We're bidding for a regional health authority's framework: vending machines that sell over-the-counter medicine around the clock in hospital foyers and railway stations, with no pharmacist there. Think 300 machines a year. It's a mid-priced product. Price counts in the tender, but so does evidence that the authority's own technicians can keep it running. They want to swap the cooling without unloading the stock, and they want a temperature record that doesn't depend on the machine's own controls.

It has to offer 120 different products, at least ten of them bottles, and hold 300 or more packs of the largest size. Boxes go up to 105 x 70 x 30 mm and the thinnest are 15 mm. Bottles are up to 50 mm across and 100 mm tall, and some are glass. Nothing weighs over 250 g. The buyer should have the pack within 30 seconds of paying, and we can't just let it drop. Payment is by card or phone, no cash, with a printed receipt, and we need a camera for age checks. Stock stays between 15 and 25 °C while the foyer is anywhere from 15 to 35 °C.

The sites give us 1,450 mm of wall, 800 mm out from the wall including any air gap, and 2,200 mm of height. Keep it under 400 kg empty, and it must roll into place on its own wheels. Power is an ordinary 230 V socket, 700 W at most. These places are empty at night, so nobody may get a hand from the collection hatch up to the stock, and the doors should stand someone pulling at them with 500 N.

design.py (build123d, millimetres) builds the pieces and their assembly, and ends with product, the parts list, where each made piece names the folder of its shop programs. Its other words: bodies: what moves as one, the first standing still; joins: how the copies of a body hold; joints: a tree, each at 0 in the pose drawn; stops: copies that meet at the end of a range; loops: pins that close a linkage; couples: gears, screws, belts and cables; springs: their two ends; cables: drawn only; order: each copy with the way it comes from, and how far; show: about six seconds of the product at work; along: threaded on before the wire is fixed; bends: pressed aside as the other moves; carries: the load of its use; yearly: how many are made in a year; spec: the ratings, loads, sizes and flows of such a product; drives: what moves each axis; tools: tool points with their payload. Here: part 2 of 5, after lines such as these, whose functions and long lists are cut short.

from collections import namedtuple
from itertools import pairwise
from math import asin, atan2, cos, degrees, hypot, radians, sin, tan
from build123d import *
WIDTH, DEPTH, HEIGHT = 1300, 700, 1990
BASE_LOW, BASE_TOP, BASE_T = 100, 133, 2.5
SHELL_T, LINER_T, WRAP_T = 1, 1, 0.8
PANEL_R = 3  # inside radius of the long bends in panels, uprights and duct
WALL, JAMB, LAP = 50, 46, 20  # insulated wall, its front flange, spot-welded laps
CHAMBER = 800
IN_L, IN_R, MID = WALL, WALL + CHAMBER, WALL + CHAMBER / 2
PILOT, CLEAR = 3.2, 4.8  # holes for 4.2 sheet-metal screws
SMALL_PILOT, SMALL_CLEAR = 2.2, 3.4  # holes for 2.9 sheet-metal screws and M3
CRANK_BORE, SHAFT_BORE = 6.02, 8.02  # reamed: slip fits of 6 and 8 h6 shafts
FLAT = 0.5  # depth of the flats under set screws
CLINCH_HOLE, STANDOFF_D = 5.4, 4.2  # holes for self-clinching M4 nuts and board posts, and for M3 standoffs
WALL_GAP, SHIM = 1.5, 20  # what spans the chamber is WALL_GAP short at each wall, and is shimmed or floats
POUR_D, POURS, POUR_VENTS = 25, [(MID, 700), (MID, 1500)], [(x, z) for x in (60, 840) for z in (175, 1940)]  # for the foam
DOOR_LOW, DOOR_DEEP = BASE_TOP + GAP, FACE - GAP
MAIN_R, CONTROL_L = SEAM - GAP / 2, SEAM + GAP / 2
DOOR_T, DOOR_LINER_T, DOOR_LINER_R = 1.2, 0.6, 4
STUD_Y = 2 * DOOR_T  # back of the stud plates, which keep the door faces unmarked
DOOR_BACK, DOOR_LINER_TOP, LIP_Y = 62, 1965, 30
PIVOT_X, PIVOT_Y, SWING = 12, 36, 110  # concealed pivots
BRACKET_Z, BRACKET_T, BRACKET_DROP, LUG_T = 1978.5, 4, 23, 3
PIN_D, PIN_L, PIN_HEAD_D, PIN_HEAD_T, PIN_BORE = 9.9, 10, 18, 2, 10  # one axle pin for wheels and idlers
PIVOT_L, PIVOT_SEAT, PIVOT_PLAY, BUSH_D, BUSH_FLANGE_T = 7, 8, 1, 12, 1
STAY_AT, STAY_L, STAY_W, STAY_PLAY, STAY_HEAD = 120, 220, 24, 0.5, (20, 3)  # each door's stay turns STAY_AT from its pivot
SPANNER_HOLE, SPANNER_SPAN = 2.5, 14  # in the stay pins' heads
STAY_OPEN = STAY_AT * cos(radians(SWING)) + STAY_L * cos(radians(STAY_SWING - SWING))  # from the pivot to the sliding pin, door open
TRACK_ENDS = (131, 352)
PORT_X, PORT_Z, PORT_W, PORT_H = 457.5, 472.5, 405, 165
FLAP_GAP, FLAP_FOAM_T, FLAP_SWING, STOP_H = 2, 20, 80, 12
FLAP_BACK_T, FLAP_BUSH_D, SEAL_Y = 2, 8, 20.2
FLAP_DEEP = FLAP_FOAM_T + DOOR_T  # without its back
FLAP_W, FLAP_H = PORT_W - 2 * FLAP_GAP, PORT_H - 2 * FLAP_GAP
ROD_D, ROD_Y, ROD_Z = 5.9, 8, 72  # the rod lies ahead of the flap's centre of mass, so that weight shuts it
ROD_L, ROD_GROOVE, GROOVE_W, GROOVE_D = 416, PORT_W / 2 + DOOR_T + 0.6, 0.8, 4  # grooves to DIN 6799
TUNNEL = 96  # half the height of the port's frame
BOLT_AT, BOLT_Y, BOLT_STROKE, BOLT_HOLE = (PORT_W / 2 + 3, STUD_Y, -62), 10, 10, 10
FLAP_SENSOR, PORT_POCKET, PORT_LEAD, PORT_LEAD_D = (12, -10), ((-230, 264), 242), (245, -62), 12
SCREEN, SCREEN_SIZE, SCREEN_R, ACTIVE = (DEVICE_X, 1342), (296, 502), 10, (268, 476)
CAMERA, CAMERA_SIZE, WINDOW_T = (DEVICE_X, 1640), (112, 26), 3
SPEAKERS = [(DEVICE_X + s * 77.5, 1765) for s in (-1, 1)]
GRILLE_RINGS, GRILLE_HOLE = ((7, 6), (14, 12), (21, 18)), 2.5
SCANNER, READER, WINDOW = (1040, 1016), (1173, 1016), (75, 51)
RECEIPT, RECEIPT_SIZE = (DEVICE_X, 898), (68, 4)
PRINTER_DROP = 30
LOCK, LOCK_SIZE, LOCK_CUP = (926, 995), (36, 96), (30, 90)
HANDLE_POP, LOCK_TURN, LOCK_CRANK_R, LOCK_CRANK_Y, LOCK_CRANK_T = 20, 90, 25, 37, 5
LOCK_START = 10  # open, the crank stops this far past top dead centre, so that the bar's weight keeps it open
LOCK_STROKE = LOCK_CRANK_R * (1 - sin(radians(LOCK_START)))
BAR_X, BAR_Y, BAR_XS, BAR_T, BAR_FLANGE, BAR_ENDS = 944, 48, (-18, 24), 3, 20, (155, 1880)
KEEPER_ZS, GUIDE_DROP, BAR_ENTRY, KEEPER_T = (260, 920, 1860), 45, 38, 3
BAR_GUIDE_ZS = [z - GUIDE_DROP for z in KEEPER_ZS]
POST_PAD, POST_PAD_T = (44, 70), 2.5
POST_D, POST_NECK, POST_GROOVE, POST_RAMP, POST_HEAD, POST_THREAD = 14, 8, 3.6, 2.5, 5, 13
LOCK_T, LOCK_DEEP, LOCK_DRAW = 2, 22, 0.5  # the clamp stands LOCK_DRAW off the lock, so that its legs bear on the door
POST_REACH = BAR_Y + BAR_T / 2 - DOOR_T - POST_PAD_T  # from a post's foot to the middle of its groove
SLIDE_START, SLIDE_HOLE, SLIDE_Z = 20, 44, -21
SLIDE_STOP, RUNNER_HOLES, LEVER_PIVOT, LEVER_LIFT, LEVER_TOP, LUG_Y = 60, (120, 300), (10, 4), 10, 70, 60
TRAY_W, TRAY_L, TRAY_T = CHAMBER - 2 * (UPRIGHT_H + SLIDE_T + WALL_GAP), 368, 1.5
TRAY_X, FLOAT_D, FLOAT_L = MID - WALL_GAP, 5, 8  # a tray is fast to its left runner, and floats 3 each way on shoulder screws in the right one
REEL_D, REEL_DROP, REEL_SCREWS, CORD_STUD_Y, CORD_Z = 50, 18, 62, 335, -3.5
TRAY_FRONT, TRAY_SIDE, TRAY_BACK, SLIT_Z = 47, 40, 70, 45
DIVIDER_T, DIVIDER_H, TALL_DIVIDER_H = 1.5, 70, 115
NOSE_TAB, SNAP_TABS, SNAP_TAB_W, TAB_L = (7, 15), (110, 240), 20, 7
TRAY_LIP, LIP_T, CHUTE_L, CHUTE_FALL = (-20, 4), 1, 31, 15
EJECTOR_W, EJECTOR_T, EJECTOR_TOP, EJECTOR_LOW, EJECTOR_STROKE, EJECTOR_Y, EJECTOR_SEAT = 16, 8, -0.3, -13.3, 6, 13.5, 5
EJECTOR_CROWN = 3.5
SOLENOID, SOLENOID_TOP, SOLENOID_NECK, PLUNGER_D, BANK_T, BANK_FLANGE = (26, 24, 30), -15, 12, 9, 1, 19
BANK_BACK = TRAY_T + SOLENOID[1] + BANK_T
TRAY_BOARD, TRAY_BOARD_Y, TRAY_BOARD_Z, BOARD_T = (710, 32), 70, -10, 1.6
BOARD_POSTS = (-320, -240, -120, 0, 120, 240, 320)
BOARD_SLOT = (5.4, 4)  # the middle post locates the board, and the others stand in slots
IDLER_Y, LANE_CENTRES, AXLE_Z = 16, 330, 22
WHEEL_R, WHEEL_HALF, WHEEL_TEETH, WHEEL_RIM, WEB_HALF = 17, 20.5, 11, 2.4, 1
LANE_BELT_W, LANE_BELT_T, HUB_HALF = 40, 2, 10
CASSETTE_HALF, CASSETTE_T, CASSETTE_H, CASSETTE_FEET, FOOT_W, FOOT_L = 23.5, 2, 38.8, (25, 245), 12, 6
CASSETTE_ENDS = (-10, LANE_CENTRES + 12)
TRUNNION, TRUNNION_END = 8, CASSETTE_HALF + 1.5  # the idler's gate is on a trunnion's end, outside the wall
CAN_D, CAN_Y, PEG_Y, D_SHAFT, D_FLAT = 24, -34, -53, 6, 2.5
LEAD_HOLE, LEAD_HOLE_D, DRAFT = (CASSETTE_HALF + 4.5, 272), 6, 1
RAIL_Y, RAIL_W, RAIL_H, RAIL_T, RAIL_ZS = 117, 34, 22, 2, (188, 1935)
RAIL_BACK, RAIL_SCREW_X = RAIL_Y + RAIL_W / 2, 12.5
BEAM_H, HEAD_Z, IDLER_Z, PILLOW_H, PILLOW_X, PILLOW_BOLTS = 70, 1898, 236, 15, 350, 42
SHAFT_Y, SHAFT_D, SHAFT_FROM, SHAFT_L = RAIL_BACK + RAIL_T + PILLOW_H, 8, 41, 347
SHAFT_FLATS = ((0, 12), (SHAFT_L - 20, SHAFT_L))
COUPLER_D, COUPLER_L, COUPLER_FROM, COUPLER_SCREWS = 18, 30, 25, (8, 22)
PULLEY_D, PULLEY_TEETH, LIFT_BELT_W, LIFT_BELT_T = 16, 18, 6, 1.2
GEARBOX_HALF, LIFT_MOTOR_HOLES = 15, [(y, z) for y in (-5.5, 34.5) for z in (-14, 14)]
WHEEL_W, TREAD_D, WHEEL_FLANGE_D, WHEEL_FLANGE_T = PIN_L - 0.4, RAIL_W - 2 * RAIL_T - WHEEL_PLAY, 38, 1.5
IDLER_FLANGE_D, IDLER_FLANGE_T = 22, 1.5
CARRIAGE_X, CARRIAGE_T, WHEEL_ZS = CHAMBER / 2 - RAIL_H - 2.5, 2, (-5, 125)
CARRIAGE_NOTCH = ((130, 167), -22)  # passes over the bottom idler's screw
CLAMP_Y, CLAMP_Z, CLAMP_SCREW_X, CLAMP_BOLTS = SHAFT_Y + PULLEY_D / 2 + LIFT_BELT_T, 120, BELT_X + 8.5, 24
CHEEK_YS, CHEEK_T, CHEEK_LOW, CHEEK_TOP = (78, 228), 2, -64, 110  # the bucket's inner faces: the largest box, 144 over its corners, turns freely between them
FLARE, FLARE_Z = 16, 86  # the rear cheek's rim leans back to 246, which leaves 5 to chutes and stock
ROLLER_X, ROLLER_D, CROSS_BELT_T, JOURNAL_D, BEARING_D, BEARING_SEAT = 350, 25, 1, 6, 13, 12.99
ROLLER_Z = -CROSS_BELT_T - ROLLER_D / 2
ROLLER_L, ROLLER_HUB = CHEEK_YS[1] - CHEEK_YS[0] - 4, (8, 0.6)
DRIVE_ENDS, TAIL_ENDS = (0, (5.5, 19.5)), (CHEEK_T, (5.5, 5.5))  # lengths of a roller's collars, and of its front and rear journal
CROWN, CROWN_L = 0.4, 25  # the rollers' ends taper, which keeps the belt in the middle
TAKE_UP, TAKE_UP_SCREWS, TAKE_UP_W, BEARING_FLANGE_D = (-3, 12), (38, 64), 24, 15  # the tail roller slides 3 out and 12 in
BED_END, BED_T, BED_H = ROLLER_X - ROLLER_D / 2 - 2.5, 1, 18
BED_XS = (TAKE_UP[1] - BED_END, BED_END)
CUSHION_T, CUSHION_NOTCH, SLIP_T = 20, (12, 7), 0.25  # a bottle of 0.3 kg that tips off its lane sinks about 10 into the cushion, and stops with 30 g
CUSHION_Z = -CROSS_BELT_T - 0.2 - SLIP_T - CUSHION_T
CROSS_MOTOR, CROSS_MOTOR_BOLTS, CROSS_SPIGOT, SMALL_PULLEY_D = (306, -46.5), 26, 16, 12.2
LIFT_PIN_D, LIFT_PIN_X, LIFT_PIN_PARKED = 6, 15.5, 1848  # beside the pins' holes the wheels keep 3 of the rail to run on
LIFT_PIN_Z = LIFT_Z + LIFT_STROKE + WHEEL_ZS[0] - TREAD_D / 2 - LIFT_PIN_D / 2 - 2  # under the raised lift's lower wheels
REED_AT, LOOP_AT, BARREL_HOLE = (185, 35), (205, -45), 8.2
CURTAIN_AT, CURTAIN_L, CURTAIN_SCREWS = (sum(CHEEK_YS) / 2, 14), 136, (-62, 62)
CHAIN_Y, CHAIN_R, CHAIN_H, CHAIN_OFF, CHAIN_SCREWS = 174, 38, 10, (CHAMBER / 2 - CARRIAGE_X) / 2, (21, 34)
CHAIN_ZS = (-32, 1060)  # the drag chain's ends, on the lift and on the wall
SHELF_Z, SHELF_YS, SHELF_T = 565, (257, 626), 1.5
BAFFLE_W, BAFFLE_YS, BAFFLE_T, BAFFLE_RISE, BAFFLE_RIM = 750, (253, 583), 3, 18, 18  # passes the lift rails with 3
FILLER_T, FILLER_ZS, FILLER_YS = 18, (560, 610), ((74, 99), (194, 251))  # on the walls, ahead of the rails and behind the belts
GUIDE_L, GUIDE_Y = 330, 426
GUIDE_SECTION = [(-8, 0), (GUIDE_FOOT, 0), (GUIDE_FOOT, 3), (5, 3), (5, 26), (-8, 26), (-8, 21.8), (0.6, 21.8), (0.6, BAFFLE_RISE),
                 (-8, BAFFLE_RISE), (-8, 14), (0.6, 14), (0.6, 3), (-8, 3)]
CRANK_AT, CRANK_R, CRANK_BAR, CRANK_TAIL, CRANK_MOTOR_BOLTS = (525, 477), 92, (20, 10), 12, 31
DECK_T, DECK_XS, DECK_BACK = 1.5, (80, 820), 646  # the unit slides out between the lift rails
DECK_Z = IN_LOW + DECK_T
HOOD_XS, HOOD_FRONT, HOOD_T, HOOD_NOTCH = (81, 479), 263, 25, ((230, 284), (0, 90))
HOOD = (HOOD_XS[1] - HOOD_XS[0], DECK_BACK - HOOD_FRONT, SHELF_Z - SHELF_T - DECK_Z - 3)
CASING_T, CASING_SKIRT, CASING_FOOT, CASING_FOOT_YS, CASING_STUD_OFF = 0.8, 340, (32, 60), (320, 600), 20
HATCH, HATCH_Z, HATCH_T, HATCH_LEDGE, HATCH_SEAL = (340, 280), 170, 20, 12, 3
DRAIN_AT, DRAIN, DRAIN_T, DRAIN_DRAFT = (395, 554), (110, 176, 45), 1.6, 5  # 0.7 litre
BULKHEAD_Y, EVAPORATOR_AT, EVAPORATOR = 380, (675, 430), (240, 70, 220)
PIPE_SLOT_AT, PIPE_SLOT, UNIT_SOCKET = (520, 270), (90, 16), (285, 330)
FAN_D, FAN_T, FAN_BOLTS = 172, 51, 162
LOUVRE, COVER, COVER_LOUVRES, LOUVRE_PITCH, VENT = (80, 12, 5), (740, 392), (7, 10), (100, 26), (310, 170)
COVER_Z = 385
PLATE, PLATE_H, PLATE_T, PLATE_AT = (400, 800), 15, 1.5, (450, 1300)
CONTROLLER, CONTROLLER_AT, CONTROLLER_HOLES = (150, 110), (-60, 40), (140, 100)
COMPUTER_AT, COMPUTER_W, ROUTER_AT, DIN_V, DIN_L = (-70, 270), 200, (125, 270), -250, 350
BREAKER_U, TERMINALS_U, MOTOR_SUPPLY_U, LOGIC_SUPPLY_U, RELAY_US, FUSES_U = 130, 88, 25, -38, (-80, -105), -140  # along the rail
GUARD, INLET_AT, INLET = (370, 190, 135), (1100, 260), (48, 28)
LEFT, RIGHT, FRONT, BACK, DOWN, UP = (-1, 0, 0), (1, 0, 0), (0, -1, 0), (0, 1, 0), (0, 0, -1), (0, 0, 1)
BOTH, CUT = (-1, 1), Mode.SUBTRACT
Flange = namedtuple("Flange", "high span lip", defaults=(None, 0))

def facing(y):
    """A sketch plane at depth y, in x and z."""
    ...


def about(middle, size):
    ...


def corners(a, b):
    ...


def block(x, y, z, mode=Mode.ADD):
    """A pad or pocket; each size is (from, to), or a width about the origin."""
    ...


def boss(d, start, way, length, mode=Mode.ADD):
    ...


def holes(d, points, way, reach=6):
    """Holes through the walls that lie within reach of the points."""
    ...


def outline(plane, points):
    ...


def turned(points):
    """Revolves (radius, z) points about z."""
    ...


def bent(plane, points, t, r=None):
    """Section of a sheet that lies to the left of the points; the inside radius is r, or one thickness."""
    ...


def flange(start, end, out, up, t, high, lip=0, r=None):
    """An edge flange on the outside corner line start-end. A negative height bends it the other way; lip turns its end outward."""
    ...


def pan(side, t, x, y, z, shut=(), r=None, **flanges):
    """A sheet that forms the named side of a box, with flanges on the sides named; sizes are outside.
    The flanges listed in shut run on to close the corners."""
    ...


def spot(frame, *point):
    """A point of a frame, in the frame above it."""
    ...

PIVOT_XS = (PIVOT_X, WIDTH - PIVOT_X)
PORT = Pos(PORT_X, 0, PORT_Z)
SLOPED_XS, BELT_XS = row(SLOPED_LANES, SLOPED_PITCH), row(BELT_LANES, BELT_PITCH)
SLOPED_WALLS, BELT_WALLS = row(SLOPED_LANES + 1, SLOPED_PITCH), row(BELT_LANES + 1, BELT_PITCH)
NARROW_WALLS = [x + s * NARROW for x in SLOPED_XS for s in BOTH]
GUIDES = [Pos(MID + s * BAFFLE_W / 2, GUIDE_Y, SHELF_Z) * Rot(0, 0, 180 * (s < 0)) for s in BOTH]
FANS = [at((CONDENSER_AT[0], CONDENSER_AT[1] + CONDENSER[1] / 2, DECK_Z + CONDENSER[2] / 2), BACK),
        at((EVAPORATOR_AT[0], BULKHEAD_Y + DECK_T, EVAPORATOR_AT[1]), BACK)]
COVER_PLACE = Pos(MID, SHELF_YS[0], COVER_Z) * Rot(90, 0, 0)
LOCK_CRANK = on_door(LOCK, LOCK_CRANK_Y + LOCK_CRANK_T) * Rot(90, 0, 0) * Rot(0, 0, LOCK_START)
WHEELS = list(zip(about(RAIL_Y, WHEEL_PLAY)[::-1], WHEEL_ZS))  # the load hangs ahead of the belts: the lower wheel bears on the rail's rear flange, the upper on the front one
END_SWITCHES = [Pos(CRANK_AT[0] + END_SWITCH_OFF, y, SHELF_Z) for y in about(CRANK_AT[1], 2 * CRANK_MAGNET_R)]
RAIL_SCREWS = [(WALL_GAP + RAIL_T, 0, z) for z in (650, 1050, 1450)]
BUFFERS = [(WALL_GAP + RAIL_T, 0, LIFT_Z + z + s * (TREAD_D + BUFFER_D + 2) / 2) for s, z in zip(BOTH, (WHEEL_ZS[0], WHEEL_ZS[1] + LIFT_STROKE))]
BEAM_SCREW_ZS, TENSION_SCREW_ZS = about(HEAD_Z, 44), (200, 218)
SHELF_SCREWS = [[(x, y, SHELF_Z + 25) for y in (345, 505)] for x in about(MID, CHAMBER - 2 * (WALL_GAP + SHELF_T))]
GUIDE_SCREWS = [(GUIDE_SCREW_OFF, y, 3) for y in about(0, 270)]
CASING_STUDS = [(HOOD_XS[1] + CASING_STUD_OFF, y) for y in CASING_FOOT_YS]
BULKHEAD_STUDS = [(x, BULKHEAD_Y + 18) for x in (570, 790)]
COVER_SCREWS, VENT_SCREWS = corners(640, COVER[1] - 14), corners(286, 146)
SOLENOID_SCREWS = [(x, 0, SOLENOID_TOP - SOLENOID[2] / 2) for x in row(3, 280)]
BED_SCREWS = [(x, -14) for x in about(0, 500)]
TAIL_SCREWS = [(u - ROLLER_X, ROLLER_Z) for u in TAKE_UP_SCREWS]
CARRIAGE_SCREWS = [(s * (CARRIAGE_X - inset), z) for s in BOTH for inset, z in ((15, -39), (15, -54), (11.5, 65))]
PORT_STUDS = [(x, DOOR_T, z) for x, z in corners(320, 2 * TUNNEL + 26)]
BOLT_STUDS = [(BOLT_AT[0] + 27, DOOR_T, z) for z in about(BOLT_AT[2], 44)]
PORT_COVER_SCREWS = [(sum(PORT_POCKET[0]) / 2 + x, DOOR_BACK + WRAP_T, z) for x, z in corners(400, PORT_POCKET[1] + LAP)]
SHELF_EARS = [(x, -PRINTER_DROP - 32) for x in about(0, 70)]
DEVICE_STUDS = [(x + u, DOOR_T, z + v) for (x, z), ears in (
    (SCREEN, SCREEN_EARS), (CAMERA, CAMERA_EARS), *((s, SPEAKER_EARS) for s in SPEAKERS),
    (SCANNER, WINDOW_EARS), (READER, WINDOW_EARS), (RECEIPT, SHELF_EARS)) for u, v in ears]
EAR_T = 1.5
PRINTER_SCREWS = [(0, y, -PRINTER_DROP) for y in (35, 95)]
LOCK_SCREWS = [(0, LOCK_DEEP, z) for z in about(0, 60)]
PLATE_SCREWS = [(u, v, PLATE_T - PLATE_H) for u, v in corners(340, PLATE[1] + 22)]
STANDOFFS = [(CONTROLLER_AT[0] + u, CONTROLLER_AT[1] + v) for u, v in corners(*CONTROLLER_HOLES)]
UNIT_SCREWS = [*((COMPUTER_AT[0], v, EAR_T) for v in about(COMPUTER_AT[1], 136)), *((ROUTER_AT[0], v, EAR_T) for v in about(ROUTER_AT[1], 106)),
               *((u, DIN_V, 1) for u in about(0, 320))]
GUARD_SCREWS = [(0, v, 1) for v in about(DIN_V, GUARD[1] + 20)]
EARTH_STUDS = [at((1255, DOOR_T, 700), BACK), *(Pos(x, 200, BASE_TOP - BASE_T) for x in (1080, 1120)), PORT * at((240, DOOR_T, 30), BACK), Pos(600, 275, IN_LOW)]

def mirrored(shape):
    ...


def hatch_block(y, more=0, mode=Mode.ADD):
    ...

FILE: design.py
def make_hood_casing():  # the hood is bonded into it, and its feet are bolted to the deck
    with BuildPart() as part:
        (left, right), high, ((near, far), (_, notch)) = HOOD_XS, HOOD[2] + CASING_T, HOOD_NOTCH
        pan("top", CASING_T, (left - CASING_T, right + CASING_T), (HOOD_FRONT, DECK_BACK), DECK_Z + high, left=CASING_SKIRT, right=high - 3 * CASING_T)
        for y in CASING_FOOT_YS:
            flange(*((right, v, DECK_Z) for v in about(y, CASING_FOOT[1])), DOWN, RIGHT, CASING_T, CASING_FOOT[0])
        holes(5.5, [(*p, DECK_Z) for p in CASING_STUDS], UP)
        with Locations((right, HOOD_FRONT, DECK_Z)):  # its edge keeps off pipes and leads
            block(4, (near - 8, far + 8), (0, notch + 8), CUT)
    return part.part


def make_hatch():  # on the back of the louvred cover, with which it comes off
    with BuildPart() as part:
        hatch_block((0, HATCH_T))
    return part.part


def make_bulkhead():
    with BuildPart() as part:
        pan("front", DECK_T, (HOOD_XS[1] + 2, DECK_XS[1]), BULKHEAD_Y, (DECK_Z, SHELF_Z - 3), bottom=30)
        holes(FAN_D - 26, [spot(FANS[1], 0, 0, 0)], BACK)
        holes(4.5, [spot(FANS[1], u, 0, 0) for u in about(0, FAN_BOLTS)], BACK)
        holes(5.5, [(*p, DECK_Z) for p in BULKHEAD_STUDS], UP)
        with BuildSketch(facing(BULKHEAD_Y)):
            with Locations(PIPE_SLOT_AT):
                SlotOverall(*PIPE_SLOT, rotation=90)
        extrude(amount=-DECK_T, mode=CUT)
    return part.part


def drain_form(inset, more=0):
    """The drain pan as a solid, inset from its outside and carried on by more above its rim."""
    with BuildPart() as part:
        wide, deep, high = DRAIN
        side = inset - more * tan(radians(DRAIN_DRAFT))
        with BuildSketch(Plane.XY.offset(high + more)):
            RectangleRounded(wide - 2 * side, deep - 2 * side, 16 - side)
        extrude(amount=inset - high - more, taper=DRAIN_DRAFT)
        fillet(part.edges().group_by(Axis.Z)[0], 7 - inset)
    return part.part


def make_drain_pan():  # formed without a seam; a loop of the hot discharge pipe lies in it and dries the water off
    outside, inside = drain_form(0), drain_form(DRAIN_T)
    with BuildPart() as part:
        add(outside)
        add(inside, mode=CUT)
    return part.part


def make_baffle_shelf():
    with BuildPart() as part:
        rim = Flange(SHELF_Z - COVER_Z - COVER[1] / 2, about(MID, BAFFLE_W - 30))  # stiffens both long edges; turned up, so that the cooling unit slides out under it
        pan("top", SHELF_T, about(MID, CHAMBER - 2 * WALL_GAP), SHELF_YS, SHELF_Z, left=-35, right=-35, front=rim, back=rim)
        holes(13, [(*CRANK_AT, SHELF_Z)], UP)
        holes(SMALL_CLEAR, [(x, CRANK_AT[1], SHELF_Z) for x in about(CRANK_AT[0], CRANK_MOTOR_BOLTS)], UP)
        holes(PILOT, [spot(g, *p) for g in GUIDES for p in GUIDE_SCREWS] + [spot(s, 20, 0, 0) for s in END_SWITCHES], UP)
        holes(CLEAR, SHELF_SCREWS[0] + SHELF_SCREWS[1], RIGHT)
        holes(CLINCH_HOLE, [spot(COVER_PLACE, u, v, 0) for u, v in COVER_SCREWS if v > 0], BACK)
    return part.part


def make_baffle_guide():
    with BuildPart() as part:
        extrude(outline(Plane.XZ, GUIDE_SECTION), GUIDE_L / 2, both=True)
        holes(4.5, GUIDE_SCREWS, UP, 4)
    return part.part


def make_baffle():  # its rim stiffens it, and the crank pin's head keeps it on the pin
    with BuildPart() as part:
        pan("bottom", BAFFLE_T, BAFFLE_W, BAFFLE_YS, 0, r=4, front=Flange(BAFFLE_RIM, about(0, BAFFLE_W - 70)))  # the lowest tray's screws go in past the rim's ends
        fillet(part.edges().filter_by(Axis.Z).filter_by(lambda edge: abs(edge.center().X) > BAFFLE_W / 2 - 1), 5)
        with BuildSketch():
            with Locations((CRANK_AT[0] - MID - CRANK_R / 2, CRANK_AT[1] + CRANK_R)):
                SlotCenterToCenter(CRANK_R + 4, 6.3)
        extrude(amount=BAFFLE_T, mode=CUT)
    return part.part


def wall_filler(ys):
    with BuildPart() as part:
        block((0, FILLER_T), ys, FILLER_ZS)
    return part.part


def make_front_filler():  # between door and lift rail, beside the closed baffle
    return wall_filler(FILLER_YS[0])


def make_rear_filler():  # on the left wall only; at the right one the drag chain passes
    return wall_filler(FILLER_YS[1])


def make_baffle_crank():
    with BuildPart() as part:
        wide, high = CRANK_BAR
        block(wide, (-CRANK_TAIL, CRANK_R + CRANK_TAIL), (0, high))
        holes(CRANK_BORE, [(0, 0, 0)], UP, high)
        holes(5, [(0, CRANK_R, 0)], UP, high)  # M5
        boss(4, (0, 0, high / 2), FRONT, CRANK_TAIL, CUT)
    return part.part


# ======================================================================== trays and lanes
def tray_pan(walls):
    """What both trays share: the pan, the dividers' slots and slits, and the holes of runners and board."""
    with BuildPart() as part:
        pan("top", TRAY_T, TRAY_W, (0, TRAY_L), 0, left=TRAY_SIDE, right=TRAY_SIDE, front=TRAY_FRONT, back=-TRAY_BACK)
        slot = DIVIDER_T + 0.5
        with BuildSketch():
            with Locations(*((x, y) for x in walls for y in SNAP_TABS)):
                Rectangle(slot, SNAP_TAB_W + 0.4)
            with Locations(*((x, sum(NOSE_TAB) / 2) for x in walls)):
                Rectangle(slot, NOSE_TAB[1] - NOSE_TAB[0] + 0.6)
        extrude(amount=-TRAY_T, mode=CUT)
        with BuildSketch(facing(TRAY_L)):
            with Locations(*((x, TRAY_BACK) for x in walls)):
                Rectangle(slot, 2 * (TRAY_BACK - SLIT_Z))
        extrude(amount=TRAY_T, mode=CUT)
        for s, d in zip(BOTH, (4.5, FLOAT_D + 0.3)):
            holes(d, [(s * TRAY_W / 2, y, SLIDE_Z) for y in RUNNER_HOLES], RIGHT)
        holes(CLINCH_HOLE, [(x, TRAY_BOARD_Y, 0) for x in BOARD_POSTS], UP)
    return part.part


def make_sloped_tray():
    shell = tray_pan(SLOPED_WALLS + NARROW_WALLS)
    with BuildPart() as part:
        add(shell)
        with BuildSketch():
            with Locations(*((x, EJECTOR_Y) for x in SLOPED_XS)):
                Rectangle(EJECTOR_W + 1, EJECTOR_T + 1.2)
        extrude(amount=-TRAY_T, mode=CUT)
        holes(SMALL_CLEAR, SOLENOID_SCREWS, BACK)
        holes(4, [(0, CORD_STUD_Y, 0)], UP)
    return part.part


def make_belt_tray():
    shell = tray_pan(BELT_WALLS)
    with BuildPart() as part:
        add(shell)
        with BuildSketch():
            with Locations(*((x + s * (CASSETTE_HALF - 1.3), IDLER_Y + y) for x in BELT_XS for s in BOTH for y in CASSETTE_FEET)):
                Rectangle(3, FOOT_W + 0.5)
        extrude(amount=-TRAY_T, mode=CUT)
        holes(LEAD_HOLE_D, [(x + LEAD_HOLE[0], LEAD_HOLE[1], 0) for x in BELT_XS], UP)
    return part.part


def make_tray_lip():
    """Holds the boxes back. It is bent over into a chute, on which a sold box slides down to the lift; the hand draws and pushes the tray by it."""
    with BuildPart() as part:
        r, fall = 2 * LIP_T, radians(CHUTE_FALL)
        apex = TRAY_LIP[1] - r + r * tan(radians(45) + fall / 2)
        section = [(0, TRAY_LIP[0]), (0, apex), (-CHUTE_L * cos(fall), apex - CHUTE_L * sin(fall))]
        extrude(bent(Plane.YZ, section, LIP_T), TRAY_W / 2 - 3, both=True)
    return part.part


def make_solenoid_rail():
    """Shuts a tray's solenoids in behind its front wall, on three standoffs; the notches space them."""
    with BuildPart() as part:
        middle = SOLENOID_TOP - SOLENOID[2] / 2
        pan("back", BANK_T, TRAY_W - 6, BANK_BACK, about(middle, SOLENOID[2] + 2 * BANK_T + 0.4), top=BANK_FLANGE, bottom=BANK_FLANGE)
        with BuildSketch(Plane.XY.offset(SOLENOID_TOP)):
            with Locations(*((x, 0) for x in SLOPED_XS)):
                SlotCenterToCenter(2 * EJECTOR_Y, SOLENOID_NECK + 0.2, rotation=90)
        extrude(amount=2, mode=CUT)
        holes(9, [(x, BANK_BACK, middle) for x in SLOPED_XS], BACK)
        holes(STANDOFF_D, [(x, BANK_BACK, z) for x, _, z in SOLENOID_SCREWS], BACK)
    return part.part


def make_ejector():
    """Lies in the lane's floor. A pulse of 0.15 s lifts the first box's nose over the lip, and the box slides on over the crown;
    the next one slides down and stops at the lip. So that a light box is not thrown, the pulse starts weak,
    and is repeated with a fifth more current until the light curtain sees the box."""
    with BuildPart() as part:
        pocket_top = EJECTOR_TOP - 2.5
        with BuildSketch(Plane.XY.offset(EJECTOR_LOW)):
            Rectangle(EJECTOR_W, EJECTOR_T)
        extrude(amount=EJECTOR_TOP - EJECTOR_LOW, taper=DRAFT)
        fillet(part.edges().filter_by(Axis.X).group_by(Axis.Z)[-1], EJECTOR_CROWN)
        with BuildSketch(Plane.XY.offset(EJECTOR_LOW)):
            with GridLocations(10, 1, 2, 1):
                RectangleRounded(2.8, EJECTOR_T - 3.6, 1.2)
        extrude(amount=pocket_top - EJECTOR_LOW, taper=DRAFT, mode=CUT)
        fillet(part.edges().filter_by(Plane.XY).filter_by_position(Axis.Z, *about(pocket_top, 0.1)), 0.6)
        boss(3.92, (0, 0, EJECTOR_LOW), UP, EJECTOR_SEAT, CUT)  # press fit on the plunger's knurled end
        with Locations((0, 0, EJECTOR_LOW + EJECTOR_SEAT)):
            Cone(1.8, 1.6, 5.5, align=(Align.CENTER, Align.CENTER, Align.MIN), mode=CUT)
    return part.part


def divider_outline(high, over_motor):
    """A divider in (y, z): a plain tab at the nose, two barbed tabs, and a tail that drops into the tray's back."""
    barb = -TRAY_T - 0.4
    points = [(3, 0), (NOSE_TAB[0], 0), (NOSE_TAB[0], -TAB_L), (NOSE_TAB[1], -TAB_L), (NOSE_TAB[1], 0)]
    for a, b in (about(y, SNAP_TAB_W) for y in SNAP_TABS):
        points += [(a - 3, 0), (a - 3, 16), (a, 16), (a, barb), (a - 0.8, barb), (a + 0.6, -TAB_L), (a + 3.6, -TAB_L), (a + 3.6, 16),
                   (a + 6.6, 16), (a + 6.6, -TAB_L), (b - 1, -TAB_L), (b, barb), (b, 0)]
    foot = 262 if over_motor else TRAY_L - 3
    return points + [(foot, 0), (foot, SLIT_Z + 0.5), (TRAY_L + 3, SLIT_Z + 0.5), (TRAY_L + 3, high), (35, high), (10, high - 35)]


def divider(high, over_motor):
    with BuildPart() as part:
        extrude(outline(Plane.YZ, divider_outline(high, over_motor)), DIVIDER_T / 2, both=True)
    return part.part


def make_divider():
    return divider(DIVIDER_H, False)


def make_tall_divider():
    return divider(TALL_DIVIDER_H, True)


def cassette_room():
    """Section of the cassette's inside, which the mould's core forms."""
    low, high = CASSETTE_HALF - 1.6, CASSETTE_HALF - 2.2
    return [(-low, -FOOT_L), (low, -FOOT_L), (high, CASSETTE_H), (-high, CASSETTE_H)]


def make_cassette():
    with BuildPart() as part:
        barb = -TRAY_T - 0.3
        block(2 * CASSETTE_HALF, CASSETTE_ENDS, (0, CASSETTE_H))
        for y in CASSETTE_FEET:  # barbed feet
            with BuildSketch(facing(y)):
                Polygon((0, 0), (0, -FOOT_L), (CASSETTE_HALF - 0.5, -FOOT_L), (CASSETTE_HALF + 0.8, barb - 1), (CASSETTE_HALF + 0.8, barb),
                        (CASSETTE_HALF, barb), (CASSETTE_HALF, 0), align=None)
                mirror(about=Plane.YZ)
            extrude(amount=FOOT_W / 2, both=True)
        extrude(outline(Plane.XZ, cassette_room()), 2 * LANE_CENTRES, both=True, mode=CUT)
        block(2 * CASSETTE_HALF, (WHEEL_R, LANE_CENTRES - WHEEL_R), (CASSETTE_H - CASSETTE_T, CASSETTE_H))  # deck
        with BuildSketch(facing(LANE_CENTRES / 2)):  # coves under it
            with Locations((0, CASSETTE_H - CASSETTE_T)):
                Rectangle(2 * CASSETTE_HALF, 1.8)
                RectangleRounded(2 * CASSETTE_HALF - 4.3, 6, 1, align=(Align.CENTER, Align.MAX), mode=CUT)
        extrude(amount=LANE_CENTRES / 2 - WHEEL_R, both=True)
        with BuildSketch(Plane.YZ):
            with Locations((CASSETTE_ENDS[0], AXLE_Z)):  # the belt draws the idler into these slots
                SlotCenterToCenter(-2 * CASSETTE_ENDS[0], TRUNNION + 0.3)
            with Locations((LANE_CENTRES, AXLE_Z)):
                Circle(D_SHAFT / 2 + 0.15)
        extrude(amount=CASSETTE_HALF, both=True, mode=CUT)
        holes(CAN_D + 0.3, [(CASSETTE_HALF, LANE_CENTRES + CAN_Y, AXLE_Z)], RIGHT)
        holes(5.1, [(CASSETTE_HALF, LANE_CENTRES + PEG_Y, AXLE_Z)], RIGHT)
    return part.part


def drum(hub):
    """Half of a cored, crowned belt wheel round the given hub, in (radius, z)."""
    lean = WHEEL_HALF * tan(radians(DRAFT))
    return [*hub, (WHEEL_R - WHEEL_RIM, WEB_HALF), (WHEEL_R - WHEEL_RIM + lean, WHEEL_HALF), (WHEEL_R - lean, WHEEL_HALF), (WHEEL_R, 0)]


def make_sprocket():  # pressed on the shaft, whose flat drives it; its rim runs 0.8 clear of the cassette's walls
    with BuildPart() as part:
        turned(drum([(0, 0), (0, HUB_HALF), (5.2, HUB_HALF), (5.4, WEB_HALF)]))
        fillet(part.edges().filter_by(GeomType.CIRCLE).filter_by_position(Axis.Z, *about(WEB_HALF, 0.2)), 0.6)
        with PolarLocations(WHEEL_R + 1.4, WHEEL_TEETH):  # seats of the belt's knuckles
            Cone(2.3, 2.5, WHEEL_HALF, align=(Align.CENTER, Align.CENTER, Align.MIN), mode=CUT)
        mirror(about=Plane.XY)
        with BuildSketch():
            Circle(D_SHAFT / 2 - 0.045)
            with Locations((0, D_FLAT + 1)):
                Rectangle(D_SHAFT, 2, mode=CUT)
        extrude(amount=HUB_HALF, both=True, taper=-0.6, mode=CUT)
    return part.part


def make_lane_idler():
    with BuildPart() as part:
        r = TRUNNION / 2
        turned(drum([(0, 0), (0, WEB_HALF), (2.1, WEB_HALF), (2.5, TRUNNION_END), (r, TRUNNION_END), (r, WHEEL_HALF), (r + 0.4, WEB_HALF)]))
        fillet(part.edges().filter_by(GeomType.CIRCLE).filter_by_position(Axis.Z, *about(WEB_HALF, 0.2)), 1)
        mirror(about=Plane.XY)
    return part.part


def make_tray_board():
    with BuildPart() as part:
        with BuildSketch():
            Rectangle(*TRAY_BOARD)
            Circle(BOARD_SLOT[1] / 2, mode=CUT)
            with Locations(*((x, 0) for x in BOARD_POSTS if x)):
                SlotOverall(*BOARD_SLOT, mode=CUT)
        extrude(amount=BOARD_T)
    return part.part


# ======================================================================== lift
def make_lift_rail():
    with BuildPart() as part:
        pan("left", RAIL_T, WALL_GAP, RAIL_W, RAIL_ZS, front=RAIL_H - WALL_GAP, back=RAIL_H - WALL_GAP)
        holes(CLEAR, RAIL_SCREWS + BUFFERS, RIGHT)
        holes(PILOT, [(RAIL_SCREW_X, 0, z) for z in (*BEAM_SCREW_ZS, *TENSION_SCREW_ZS)], BACK, RAIL_W)
        holes(LIFT_PIN_D + 0.2, [(LIFT_PIN_X, 0, z) for z in (LIFT_PIN_Z, LIFT_PIN_PARKED)], BACK, RAIL_W)
    return part.part


def make_head_beam():
    with BuildPart() as part:
        rim = Flange(22, about(0, CHAMBER - 2 * RAIL_H - 10))
        pan("back", RAIL_T, CHAMBER - 8, -PILLOW_H, BEAM_H, top=rim, bottom=rim)
        holes(CLEAR, [(s * (CHAMBER / 2 - RAIL_SCREW_X), -PILLOW_H, z - HEAD_Z) for s in BOTH for z in BEAM_SCREW_ZS], BACK)
        holes(4.5, [(x, -PILLOW_H, z) for x, z in corners(2 * PILLOW_X, PILLOW_BOLTS)], BACK)  # for KP08 pillow blocks
    return part.part


def make_motor_bracket():
    with BuildPart() as part:
        pan("left", RAIL_T, GEARBOX_HALF, (-PILLOW_H, 42), 48, front=36)
        holes(12, [(GEARBOX_HALF, 0, 0)], RIGHT)
        holes(4.5, [(GEARBOX_HALF, *p) for p in LIFT_MOTOR_HOLES], RIGHT)
    return part.part


def make_lift_shaft():
    with BuildPart() as part:
        boss(SHAFT_D, (0, 0, 0), UP, SHAFT_L)
        chamfer(part.edges().filter_by(GeomType.CIRCLE), 0.8)
        for span in SHAFT_FLATS:
            block((SHAFT_D / 2 - FLAT, SHAFT_D), SHAFT_D, span, CUT)
    return part.part


def make_coupler():
    with BuildPart() as part:
        boss(COUPLER_D, (0, 0, 0), UP, COUPLER_L)
        boss(SHAFT_BORE, (0, 0, 0), UP, COUPLER_L, CUT)
        chamfer(part.edges().filter_by(GeomType.CIRCLE), 0.5)
        for z in COUPLER_SCREWS:
            boss(4, (0, 0, z), RIGHT, COUPLER_D, CUT)
    return part.part


def make_axle_pin():  # tapped M6 right through
    with BuildPart() as part:
        boss(PIN_HEAD_D, (0, 0, 0), UP, PIN_HEAD_T)
        boss(PIN_D, (0, 0, PIN_HEAD_T), UP, PIN_L)
        chamfer(part.edges().group_by(Axis.Z)[-1], 0.5)
        holes(6, [(0, 0, 0)], UP, 2 * PIN_L)
    return part.part


def make_lift_wheel():  # its flange runs on the rail's edges
    with BuildPart() as part:
        boss(WHEEL_FLANGE_D, (0, 0, 0), UP, WHEEL_FLANGE_T)
        boss(TREAD_D, (0, 0, 0), UP, WHEEL_W)
        chamfer(part.edges().group_by(Axis.Z)[-1], 0.5)
        holes(PIN_BORE, [(0, 0, 0)], UP, WHEEL_W)
    return part.part


def make_lift_idler():
    with BuildPart() as part:
        bore, tread, rim, inner = PIN_BORE / 2, PULLEY_D / 2, IDLER_FLANGE_D / 2, WHEEL_W - IDLER_FLANGE_T
        turned([(bore, 0), (rim, 0), (rim, IDLER_FLANGE_T), (tread, IDLER_FLANGE_T), (tread, inner), (rim, inner), (rim, WHEEL_W), (bore, WHEEL_W)])
    return part.part


def make_left_tensioner():
    """Carries a bottom idler; it slides down on its slots to tension the belt. Drawn from the rail's rear corner."""
    with BuildPart() as part:
        pan("right", RAIL_T, RAIL_H + RAIL_T, (0, 30), (RAIL_ZS[0], IDLER_Z + 12), front=22)
        holes(6.6, [(RAIL_H, SHAFT_Y - RAIL_BACK, IDLER_Z)], RIGHT)
        with BuildSketch(facing(0)):
            with Locations(*((RAIL_SCREW_X, z) for z in TENSION_SCREW_ZS)):
                SlotCenterToCenter(6, 4.5, rotation=90)
        extrude(amount=-RAIL_T, mode=CUT)
    return part.part


def make_right_tensioner():
    return mirrored(make_left_tensioner())


def make_right_carriage():
    with BuildPart() as part:
        foot, tab, plate = Flange(24, (CHEEK_LOW, -31)), CLAMP_Y + CARRIAGE_T, (CARRIAGE_X - CARRIAGE_T, CARRIAGE_X)
        low, high = about(CARRIAGE_SCREWS[-1][1], 30)
        pan("right", CARRIAGE_T, CARRIAGE_X, CHEEK_YS, (CHEEK_LOW, high), front=foot, back=foot)
        for y, out in zip(CHEEK_YS, (FRONT, BACK)):
            flange((CARRIAGE_X, y, low), (CARRIAGE_X, y, high), out, LEFT, CARRIAGE_T, 17)
        block(plate, (RAIL_Y - 17, tab - 2 * CARRIAGE_T), (high, CLAMP_Z + 20))
        flange((plate[0], tab, CLAMP_Z - 20), (plate[0], tab, CLAMP_Z + 20), BACK, RIGHT, CARRIAGE_T, 24)
        block(plate, CARRIAGE_NOTCH[0], (CHEEK_LOW, CARRIAGE_NOTCH[1]), CUT)
        holes(6.6, [(CARRIAGE_X, *p) for p in WHEELS], RIGHT)
        holes(BARREL_HOLE, [(CARRIAGE_X, *p) for p in (REED_AT, LOOP_AT)], RIGHT)  # the left carriage takes the reed switch, the right one the cable
        holes(SMALL_PILOT, [(CARRIAGE_X, CURTAIN_AT[0] + u, CURTAIN_AT[1]) for u in CURTAIN_SCREWS], RIGHT)
        holes(SMALL_PILOT, [(CARRIAGE_X, CHAIN_Y, CHAIN_ZS[0] + u) for u in CHAIN_SCREWS], RIGHT)
        holes(PILOT, [(x, y, z) for x, z in CARRIAGE_SCREWS if x > 0 for y in CHEEK_YS], BACK, 3)
        holes(SMALL_CLEAR, [(CLAMP_SCREW_X, tab, z) for z in about(CLAMP_Z, CLAMP_BOLTS)], BACK)
    return part.part


def make_left_carriage():
    return mirrored(make_right_carriage())

def cheek_holes(y):
    holes(BEARING_SEAT, [(ROLLER_X, y, ROLLER_Z)], BACK)  # N7 seat of an F686 bearing
    holes(CLEAR, [(x, y, z) for x, z in BED_SCREWS + CARRIAGE_SCREWS + TAIL_SCREWS], BACK)
    with BuildSketch(facing(y)) as slot:  # the tail bearing's flange slides in it
        with Locations((sum(TAKE_UP) / 2 - ROLLER_X, ROLLER_Z)):
            SlotCenterToCenter(TAKE_UP[1] - TAKE_UP[0], BEARING_FLANGE_D + 0.4)
    extrude(slot.sketch, CHEEK_T, both=True, mode=CUT)


def make_take_up_plate():
    """Carries a tail bearing. The belt goes on slack with both plates pushed in; each is then drawn out until the belt runs true, and clamped."""
    with BuildPart() as part:
        with BuildSketch():
            SlotCenterPoint((TAKE_UP_SCREWS[1] / 2, 0), (0, 0), TAKE_UP_W)
            Circle(BEARING_SEAT / 2, mode=CUT)
            with Locations(*((u - sum(TAKE_UP) / 2, 0) for u in TAKE_UP_SCREWS)):
                SlotCenterToCenter(TAKE_UP[1] - TAKE_UP[0], 4.5, mode=CUT)
        extrude(amount=CHEEK_T)
    return part.part


def make_front_cheek():  # at the port it ends level with the sill
    with BuildPart() as part:
        block(2 * CARRIAGE_X, (CHEEK_YS[0] - CHEEK_T, CHEEK_YS[0]), (CHEEK_LOW, CHEEK_TOP))
        fillet(part.edges().filter_by(Axis.Y), 4)
        cheek_holes(CHEEK_YS[0])
    return part.part


def make_rear_cheek():  # its rim flares toward the trays' chutes
    with BuildPart() as part:
        y = CHEEK_YS[1] + CHEEK_T
        extrude(bent(Plane.YZ, [(y, CHEEK_LOW), (y, FLARE_Z), (y + FLARE, CHEEK_TOP - 1)], CHEEK_T), CARRIAGE_X, both=True)
        cheek_holes(y)
        with BuildSketch(facing(y)):  # the motor slides down in these to tension its belt
            with Locations(CROSS_MOTOR):
                SlotCenterToCenter(2, CROSS_SPIGOT + 0.3, rotation=90)
                with GridLocations(CROSS_MOTOR_BOLTS, 1, 2, 1):
                    SlotCenterToCenter(2, SMALL_CLEAR, rotation=90)
        extrude(amount=CHEEK_T, mode=CUT)
    return part.part


def make_slider_bed():  # a trough between the belt's two runs, which holds the cushion
    with BuildPart() as part:
        pan("bottom", BED_T, BED_XS, CHEEK_YS, CUSHION_Z - BED_T, front=BED_H, back=BED_H)
        holes(PILOT, [(x, y, z) for x, z in BED_SCREWS + TAIL_SCREWS for y in CHEEK_YS], BACK)
    return part.part


def bed_layer(t):
    """A sheet as wide as the rollers, notched for the screws' tips."""
    with BuildPart() as part:
        with BuildSketch():
            with Locations((sum(BED_XS) / 2, 0)):
                Rectangle(BED_XS[1] - BED_XS[0], ROLLER_L)
            with Locations(*((x, y) for x, _ in BED_SCREWS + TAIL_SCREWS for y in about(0, ROLLER_L))):
                Rectangle(CUSHION_NOTCH[0], 2 * CUSHION_NOTCH[1], mode=CUT)
        extrude(amount=t)
    return part.part


def make_bed_cushion():  # carries the belt's upper run, and breaks the fall of bottles and boxes
    return bed_layer(CUSHION_T)


def make_slip_tape():  # the belt slides on it
    return bed_layer(SLIP_T)


def crowned_roller(collar, journals):  # journals k6, for F686 bearings
    with BuildPart() as part:
        (hub, step), r, end = ROLLER_HUB, ROLLER_D / 2, (ROLLER_D - CROWN) / 2
        reach = collar + step
        boss(JOURNAL_D, (0, 0, -reach - journals[0]), UP, ROLLER_L + 2 * reach + sum(journals))
        chamfer(part.edges().filter_by(GeomType.CIRCLE), 0.5)
        turned([(0, 0), (end, 0), (r, CROWN_L), (r, ROLLER_L - CROWN_L), (end, ROLLER_L), (0, ROLLER_L)])
        boss(BEARING_D, (0, 0, -collar), UP, ROLLER_L + 2 * collar)
        boss(hub, (0, 0, -reach), UP, ROLLER_L + 2 * reach)
    return part.part


def make_roller():
    return crowned_roller(*DRIVE_ENDS)


def make_tail_roller():
    return crowned_roller(*TAIL_ENDS)


# ======================================================================== doors
def door_pivot_hole(k):  # for the lower bush
    holes(BUSH_D + 0.5, [(PIVOT_XS[k], PIVOT_Y, DOOR_LOW)], UP)


def make_main_door():
    with BuildPart() as part:
        pan("front", DOOR_T, (0, MAIN_R), 0, (DOOR_LOW, HEIGHT), ("left", "right"), PANEL_R, top=DOOR_DEEP, bottom=DOOR_DEEP, left=DOOR_DEEP, right=DOOR_DEEP)
        with BuildSketch(facing(0)):
            with Locations((PORT_X, PORT_Z)):
                RectangleRounded(PORT_W, PORT_H, 1)
        extrude(amount=-DOOR_T, mode=CUT)
        door_pivot_hole(0)
    return part.part


def make_control_door():
    with BuildPart() as part:
        pan("front", DOOR_T, (CONTROL_L, WIDTH), 0, (DOOR_LOW, HEIGHT), ("left", "right"), PANEL_R, top=DOOR_DEEP, bottom=DOOR_DEEP, left=LIP_Y, right=DOOR_DEEP)
        play = lambda size: (size[0] + 0.4, size[1] + 0.4)
        with BuildSketch(facing(0)):
            with Locations(SCREEN):
                RectangleRounded(*play(SCREEN_SIZE), SCREEN_R)
            with Locations(CAMERA):
                SlotOverall(*play(CAMERA_SIZE))
            with Locations(SCANNER, READER):
                Rectangle(*play(WINDOW))
            with Locations(LOCK):
                Rectangle(*play(LOCK_CUP))
            with Locations(RECEIPT):
                SlotOverall(*RECEIPT_SIZE)
            with Locations(*SPEAKERS):
                Circle(GRILLE_HOLE / 2)
                for radius, count in GRILLE_RINGS:
                    with PolarLocations(radius, count, 90):
                        Circle(GRILLE_HOLE / 2)
        extrude(amount=-DOOR_T, mode=CUT)
        door_pivot_hole(1)
    return part.part


def make_door_lip():  # the control door shuts on it, so that one lock holds both doors
    with BuildPart() as part:
        pan("left", 1.5, MAIN_R, (LIP_Y, LIP_Y + 25), (DOOR_LOW + 20, HEIGHT - 15), front=14)
    return part.part


def make_pivot_lug():  # drawn from the pivot
    with BuildPart() as part:
        pan("bottom", LUG_T, 21, (DOOR_T - PIVOT_Y, 10.5), 0, front=Flange(40, about(0, 15)))
        holes(BUSH_D, [(0, 0, 0)], UP)
    return part.part


def make_pivot_pin():  # its spigot is welded into the base pan or the pivot bracket
    with BuildPart() as part:
        boss(PIVOT_SEAT - 0.1, (0, 0, 0), DOWN, BASE_T)
        boss(PIN_HEAD_D, (0, 0, 0), UP, PIN_HEAD_T)
        boss(PIN_D, (0, 0, PIN_HEAD_T), UP, PIVOT_L)
        chamfer(part.edges().group_by(Axis.Z)[-1], 1)
        chamfer(part.edges().group_by(Axis.Z)[0], 0.5)
    return part.part


def make_door_stay():
    with BuildPart() as part:
        with BuildSketch():
            SlotCenterPoint((STAY_L / 2, 0), (STAY_L, 0), STAY_W)
            Circle(PIN_D / 2 + 0.15, mode=CUT)
        extrude(amount=LUG_T)
        holes(6.6, [(STAY_L, 0, 0)], UP)
    return part.part


def make_stay_pin():  # tapped M6 right through; a pin spanner holds its head
    with BuildPart() as part:
        journal = LUG_T + 2 * STAY_PLAY
        boss(PIN_D, (0, 0, 0), DOWN, journal)
        chamfer(part.edges().group_by(Axis.Z)[-1], 0.3)
        boss(STAY_HEAD[0], (0, 0, -journal), DOWN, STAY_HEAD[1])
        holes(6, [(0, 0, 0)], UP, PIN_L)
        holes(SPANNER_HOLE, [(x, 0, 0) for x in about(0, SPANNER_SPAN)], UP, PIN_L)
    return part.part


def make_left_stay_track():
    """The stay's pin runs in its slot, whose closed end stops the door. Drawn from the pivot."""
    with BuildPart() as part:
        pan("top", LUG_T, TRACK_ENDS, (DOOR_T - PIVOT_Y, 22), 0, front=25)
        with BuildSketch():
            SlotCenterPoint((TRACK_ENDS[1], 0), (STAY_OPEN + 0.1, 0), PIN_D + 0.4)
        extrude(amount=-LUG_T, mode=CUT)
    return part.part


def make_right_stay_track():
    return mirrored(make_left_stay_track())


def make_door_liner():
    with BuildPart() as part:
        pan("back", DOOR_LINER_T, (DOOR_T, MAIN_R - DOOR_T), DOOR_BACK, (DOOR_LOW + DOOR_T, DOOR_LINER_TOP), r=DOOR_LINER_R,
            top=DOOR_BACK - 5, bottom=15, left=15, right=15)
        for d, places in ((POUR_D, POURS), (2, POUR_VENTS)):
            holes(d, [(x, DOOR_BACK, z) for x, z in places], BACK)
        with Locations(PORT):
            port_pocket(about(DOOR_BACK, 2), mode=CUT)
            holes(SMALL_PILOT, PORT_COVER_SCREWS, BACK)
    return part.part


def port_pocket(y, more=0, mode=Mode.ADD):
    """The outline of the room that port, bolt and sensor take in the main door."""
    (left, right), high = PORT_POCKET
    block((left - more, right + more), y, high + 2 * more, mode)


def make_port_cover():  # with it off, flap and bolt come out of the door
    with BuildPart() as part:
        port_pocket((DOOR_BACK, DOOR_BACK + WRAP_T), LAP)
        block(PORT_W + 1, about(DOOR_BACK, 2), 2 * TUNNEL + 1, CUT)
        fillet(part.edges().filter_by(Axis.Y), 3)
        holes(SMALL_CLEAR, PORT_COVER_SCREWS, BACK)
        holes(PORT_LEAD_D, [(PORT_LEAD[0], DOOR_BACK, PORT_LEAD[1])], BACK)
    return part.part


def make_port_plate():  # carries the studs of the port's frame and bolt
    with BuildPart() as part:
        port_pocket((DOOR_T, STUD_Y), -1)
        block(PORT_W, 2 * STUD_Y, 2 * TUNNEL, CUT)
        holes(4, [*PORT_STUDS, *BOLT_STUDS, EARTH_STUDS[3].position - PORT.position], BACK)
    return part.part


def make_post_pad():  # carries the stud of one of the lock bar's posts
    with BuildPart() as part:
        with BuildSketch(facing(POST_PAD_T)):
            RectangleRounded(*POST_PAD, 4)
            Circle(3, mode=CUT)
        extrude(amount=POST_PAD_T)
    return part.part


def make_device_plate():  # carries the studs of the devices
    with BuildPart() as part:
        left, right, low, high = CONTROL_L + 5, WIDTH - 30, 680, SPEAKERS[0][1] + 45
        with BuildSketch(facing(STUD_Y)):
            Polygon((left, low), (right, low), (right, high), (left, high), align=None)
            with Locations(*((BAR_X, z) for z in BAR_GUIDE_ZS[1:])):
                Rectangle(POST_PAD[0] + 4, POST_PAD[1] + 4, mode=CUT)
            for place, size, room in ((SCREEN, SCREEN_SIZE, 11), (CAMERA, CAMERA_SIZE, 10), (SCANNER, WINDOW, 7), (READER, WINDOW, 7),
                                      (RECEIPT, RECEIPT_SIZE, 10), (LOCK, LOCK_SIZE, 5)):
                with Locations(place):
                    Rectangle(size[0] + room, size[1] + room, mode=CUT)
            with Locations(*SPEAKERS):
                Circle(26.5, mode=CUT)
        extrude(amount=DOOR_T)
        holes(4, DEVICE_STUDS + [spot(EARTH_STUDS[0], 0, 0, 0)], BACK)
    return part.part


def make_door_foam():
    """Polyurethane, foamed between skin and liner in a jig; it flows round laps and lugs, and plugs keep the port and the lower pivot free."""
    with BuildPart() as part:
        block((DOOR_T, MAIN_R - DOOR_T), (DOOR_T, DOOR_BACK - DOOR_LINER_T), (DOOR_LOW + DOOR_T, DOOR_LINER_TOP - DOOR_LINER_T))
        fillet(part.edges().group_by(Axis.Y)[0], PANEL_R)
        fillet(part.edges().group_by(Axis.Y)[-1], DOOR_LINER_R + DOOR_LINER_T)
        holes(BUSH_D, [(PIVOT_X, PIVOT_Y, DOOR_LOW)], UP, 2 * PIVOT_L)
        with Locations(PORT):
            port_pocket((0, DOOR_BACK), mode=CUT)
    return part.part


def make_port_rail():  # sill and head of the port
    with BuildPart() as part:
        pan("bottom", DOOR_T, PORT_W, (STUD_Y, DOOR_BACK - 1), TUNNEL, left=22, right=22, front=22)
        holes(CLEAR, [p for p in PORT_STUDS if p[2] > 0], BACK)
    return part.part


def make_port_cheek():
    with BuildPart() as part:
        block(DOOR_T, (STUD_Y, DOOR_BACK - 1), 2 * TUNNEL + 44)
        holes(6.2, [(0, ROD_Y, ROD_Z)], RIGHT)
        holes(9, [(0, STUD_Y + BOLT_Y, BOLT_AT[2])], RIGHT)
        holes(BARREL_HOLE, [(0, *FLAP_SENSOR)], RIGHT)
    return part.part


def make_flap():
    with BuildPart() as part:
        pan("front", DOOR_T, FLAP_W, 0, FLAP_H, ("top", "bottom"), left=FLAP_DEEP, right=FLAP_DEEP, top=FLAP_DEEP, bottom=FLAP_DEEP)
        holes(FLAP_BUSH_D, [(s * FLAP_W / 2, ROD_Y, ROD_Z) for s in BOTH], RIGHT)  # reamed for the bushes
        holes(BOLT_HOLE, [(FLAP_W / 2, STUD_Y + BOLT_Y, BOLT_AT[2])], RIGHT)  # takes the bolt
        holes(BARREL_HOLE, [(FLAP_W / 2, *FLAP_SENSOR)], RIGHT)  # takes the magnet
    return part.part


def make_flap_back():  # stitch-welded to the flap's rim; its weight shuts the flap, and its lower edge meets the rubber stop
    with BuildPart() as part:
        block(FLAP_W, (FLAP_DEEP, FLAP_DEEP + FLAP_BACK_T), (-FLAP_H / 2 - 9, FLAP_H / 2))
        fillet(part.edges().filter_by(Axis.Y), 2)
    return part.part


def make_flap_foam():  # poured into the welded flap through the magnet's hole, round a mandrel for the rod and a plug for the bolt
    with BuildPart() as part:
        block(FLAP_W - 2 * DOOR_T, (DOOR_T, FLAP_DEEP), FLAP_H - 2 * DOOR_T)
        fillet(part.edges().group_by(Axis.Y)[0], DOOR_T)
        holes(FLAP_BUSH_D, [(0, ROD_Y, ROD_Z)], RIGHT, FLAP_W / 2)
        holes(BOLT_HOLE, [(FLAP_W / 2, STUD_Y + BOLT_Y, BOLT_AT[2])], RIGHT, BOLT_STROKE)
        holes(BARREL_HOLE, [(FLAP_W / 2, *FLAP_SENSOR)], RIGHT, 3)
    return part.part


def make_flap_stop():
    with BuildPart() as part:
        block(FLAP_W, (DOOR_T, FLAP_DEEP), (-TUNNEL, STOP_H - TUNNEL))
    return part.part


def make_flap_rod():
    with BuildPart() as part:
        Cylinder(ROD_D / 2, ROD_L)
        chamfer(part.edges().filter_by(GeomType.CIRCLE), 0.5)
        with BuildSketch(Plane.XZ):
            with Locations(*((GROOVE_D / 2 + 1, s * (ROD_GROOVE + GROOVE_W / 2)) for s in BOTH)):
                Rectangle(2, GROOVE_W)
        revolve(axis=Axis.Z, mode=CUT)
    return part.part


def make_camera_window():
    with BuildPart() as part:
        with BuildSketch(facing(DOOR_T)):
            SlotOverall(*CAMERA_SIZE)
        extrude(amount=WINDOW_T)
    return part.part


def make_printer_shelf():
    with BuildPart() as part:
        pan("top", EAR_T, 110, (STUD_Y, 125), -PRINTER_DROP, left=15, right=15, front=45)
        holes(CLEAR, [(x, DOOR_T, z) for x, z in SHELF_EARS], BACK)
        holes(4.5, PRINTER_SCREWS, UP)
    return part.part


def make_lock_clamp():
    with BuildPart() as part:
        back = LOCK_DEEP + LOCK_DRAW + LOCK_T
        pan("back", LOCK_T, 34, back, 100, top=back - DOOR_T, bottom=back - DOOR_T)
        holes(25, [(0, back, 0)], BACK)
        holes(4.5, LOCK_SCREWS, BACK)
    return part.part


def make_lock_crank():  # on the lock's 8 square spindle
    with BuildPart() as part:
        with BuildSketch():
            SlotCenterPoint((LOCK_CRANK_R / 2, 0), (LOCK_CRANK_R, 0), 20)
            Rectangle(8.15, 8.15, rotation=-LOCK_START, mode=CUT)
        extrude(amount=LOCK_CRANK_T)
        holes(5, [(LOCK_CRANK_R, 0, 0)], UP)  # M5
    return part.part


def make_lock_bar():
    """An angle that drops behind the heads of three keepers; close under each it slides on a post of the door."""
    with BuildPart() as part:
        (shut, _, crank_z), (free, _, _) = (spot(LOCK_CRANK * Rot(0, 0, turn), LOCK_CRANK_R, 0, 0) for turn in (0, LOCK_TURN))
        pan("front", BAR_T, BAR_XS, 0, BAR_ENDS, right=BAR_FLANGE)
        block((free - BAR_X - 9, 0), (0, BAR_T), about(crank_z, 26))  # an ear for the crank's slot
        with BuildSketch(facing(BAR_T)):
            for heights, drop, spare in ((KEEPER_ZS, LOCK_STROKE, 2), (BAR_GUIDE_ZS, BAR_ENTRY, 0)):
                with Locations(*((0, z - (drop - spare) / 2) for z in heights)):
                    SlotCenterToCenter(drop + spare, POST_NECK + 0.4, rotation=90)
                with Locations(*((0, z - drop) for z in heights)):
                    Circle(POST_D / 2 + 1.5)
            with Locations(((shut + free) / 2 - BAR_X, crank_z)):
                SlotCenterToCenter(shut - free + 1, 6.3)
        extrude(amount=BAR_T, mode=CUT)
    return part.part


def make_lock_post():  # the groove's ramps draw the door in; tapped M6 in its foot
    with BuildPart() as part:
        low, high = about(POST_REACH, POST_GROOVE)
        r, neck, top = POST_D / 2, POST_NECK / 2, high + POST_HEAD
        turned([(3, 0), (r, 0), (r, low - POST_RAMP), (neck, low), (neck, high), (r, high + POST_RAMP), (r, top - 1), (r - 1, top), (0, top),
                (0, POST_THREAD + 5.5), (2.5, POST_THREAD + 4), (2.5, POST_THREAD), (3, POST_THREAD)])
    return part.part


# ======================================================================== electrical plate
def make_mounting_plate():
    with BuildPart() as part:
        foot = Flange(PLATE_H, lip=LAP)
        pan("top", PLATE_T, *PLATE, 0, front=foot, back=foot)
        holes(CLEAR, PLATE_SCREWS, UP)
        holes(STANDOFF_D, [(*p, 0) for p in STANDOFFS], UP)
        holes(PILOT, UNIT_SCREWS + GUARD_SCREWS, UP)
    return part.part


def make_mains_guard():
    with BuildPart() as part:
        wide, high, deep = GUARD
        foot = Flange(deep, lip=LAP)
        pan("top", 1, wide, about(DIN_V, high), deep, front=foot, back=foot)
        holes(CLEAR, GUARD_SCREWS, UP)
        block(about(BREAKER_U, 60), about(DIN_V, 60), about(deep, 4), CUT)  # over the breaker's lever and test button
        with BuildSketch(facing(DIN_V)):
            with Locations((0, deep / 2)):
                with GridLocations(14, 1, 12, 1):
                    SlotOverall(90, 5, rotation=90)
        extrude(amount=high, both=True, mode=CUT)
    return part.part


def make_controller_board():
    with BuildPart() as part:
        block(*CONTROLLER, (0, BOARD_T))
        holes(3.2, [(*p, 0) for p in corners(*CONTROLLER_HOLES)], UP)
    return part.part


# ======================================================================== standard parts
def screw(d, length, head_d, head_h, crown, point=0.0):
    """A screw that bears on z = 0; crown is the diameter of its head's top."""
    with BuildPart() as part:
        tip = [(0.1 * d, -length), (d / 2, point - length)] if point else [(d / 2, -length)]
        turned([(0, -length), *tip, (d / 2, 0), (head_d / 2, 0), (head_d / 2, 0.4 * head_h), (crown / 2, head_h), (0, head_h)])
        with BuildSketch(Plane.XY.offset(head_h)):
            RegularPolygon(0.3 * d, 6, major_radius=False)
        extrude(amount=-head_h / 2, mode=CUT)
    return part.part


def tapping_screw(d, length):
    return screw(d, length, 1.9 * d, 0.83 * d, 1.24 * d, 0.8 * d)


def button_screw(d, length):  # ISO 7380
    return screw(d, length, {3: 5.7, 4: 7.6, 5: 9.5, 6: 10.5, 8: 14}[d], 0.55 * d, 0.8 * d)


def nut(d, collar=0.0):  # ISO 4032; with the collar of a nylon insert, ISO 10511
    flats, high = {4: (7, 3.2), 5: (8, 4.7), 12: (18, 10.8)}[d]
    with BuildPart() as part:
        with BuildSketch():
            RegularPolygon(flats / 2, 6, major_radius=False)
        extrude(amount=high)
        boss(flats - 0.5, (0, 0, 0), UP, high + collar)
        holes(d, [(0, 0, 0)], UP, high + collar)
    return part.part


def pin(d, length, bore=0):
    """A dowel, stud, magnet, standoff or (with a negative length) set screw."""
    with BuildPart() as part:
        with BuildSketch():
            Circle(d / 2)
            if bore:
                Circle(bore / 2, mode=CUT)
        extrude(amount=length)
    return part.part


def d_shaft(length, flat):
    """A gear motor's output, with its flat toward +x."""
    with BuildPart() as part:
        boss(D_SHAFT, (0, 0, 0), UP, length)
        block((D_FLAT, D_SHAFT), D_SHAFT, (length - flat, length), CUT)
    return part.part
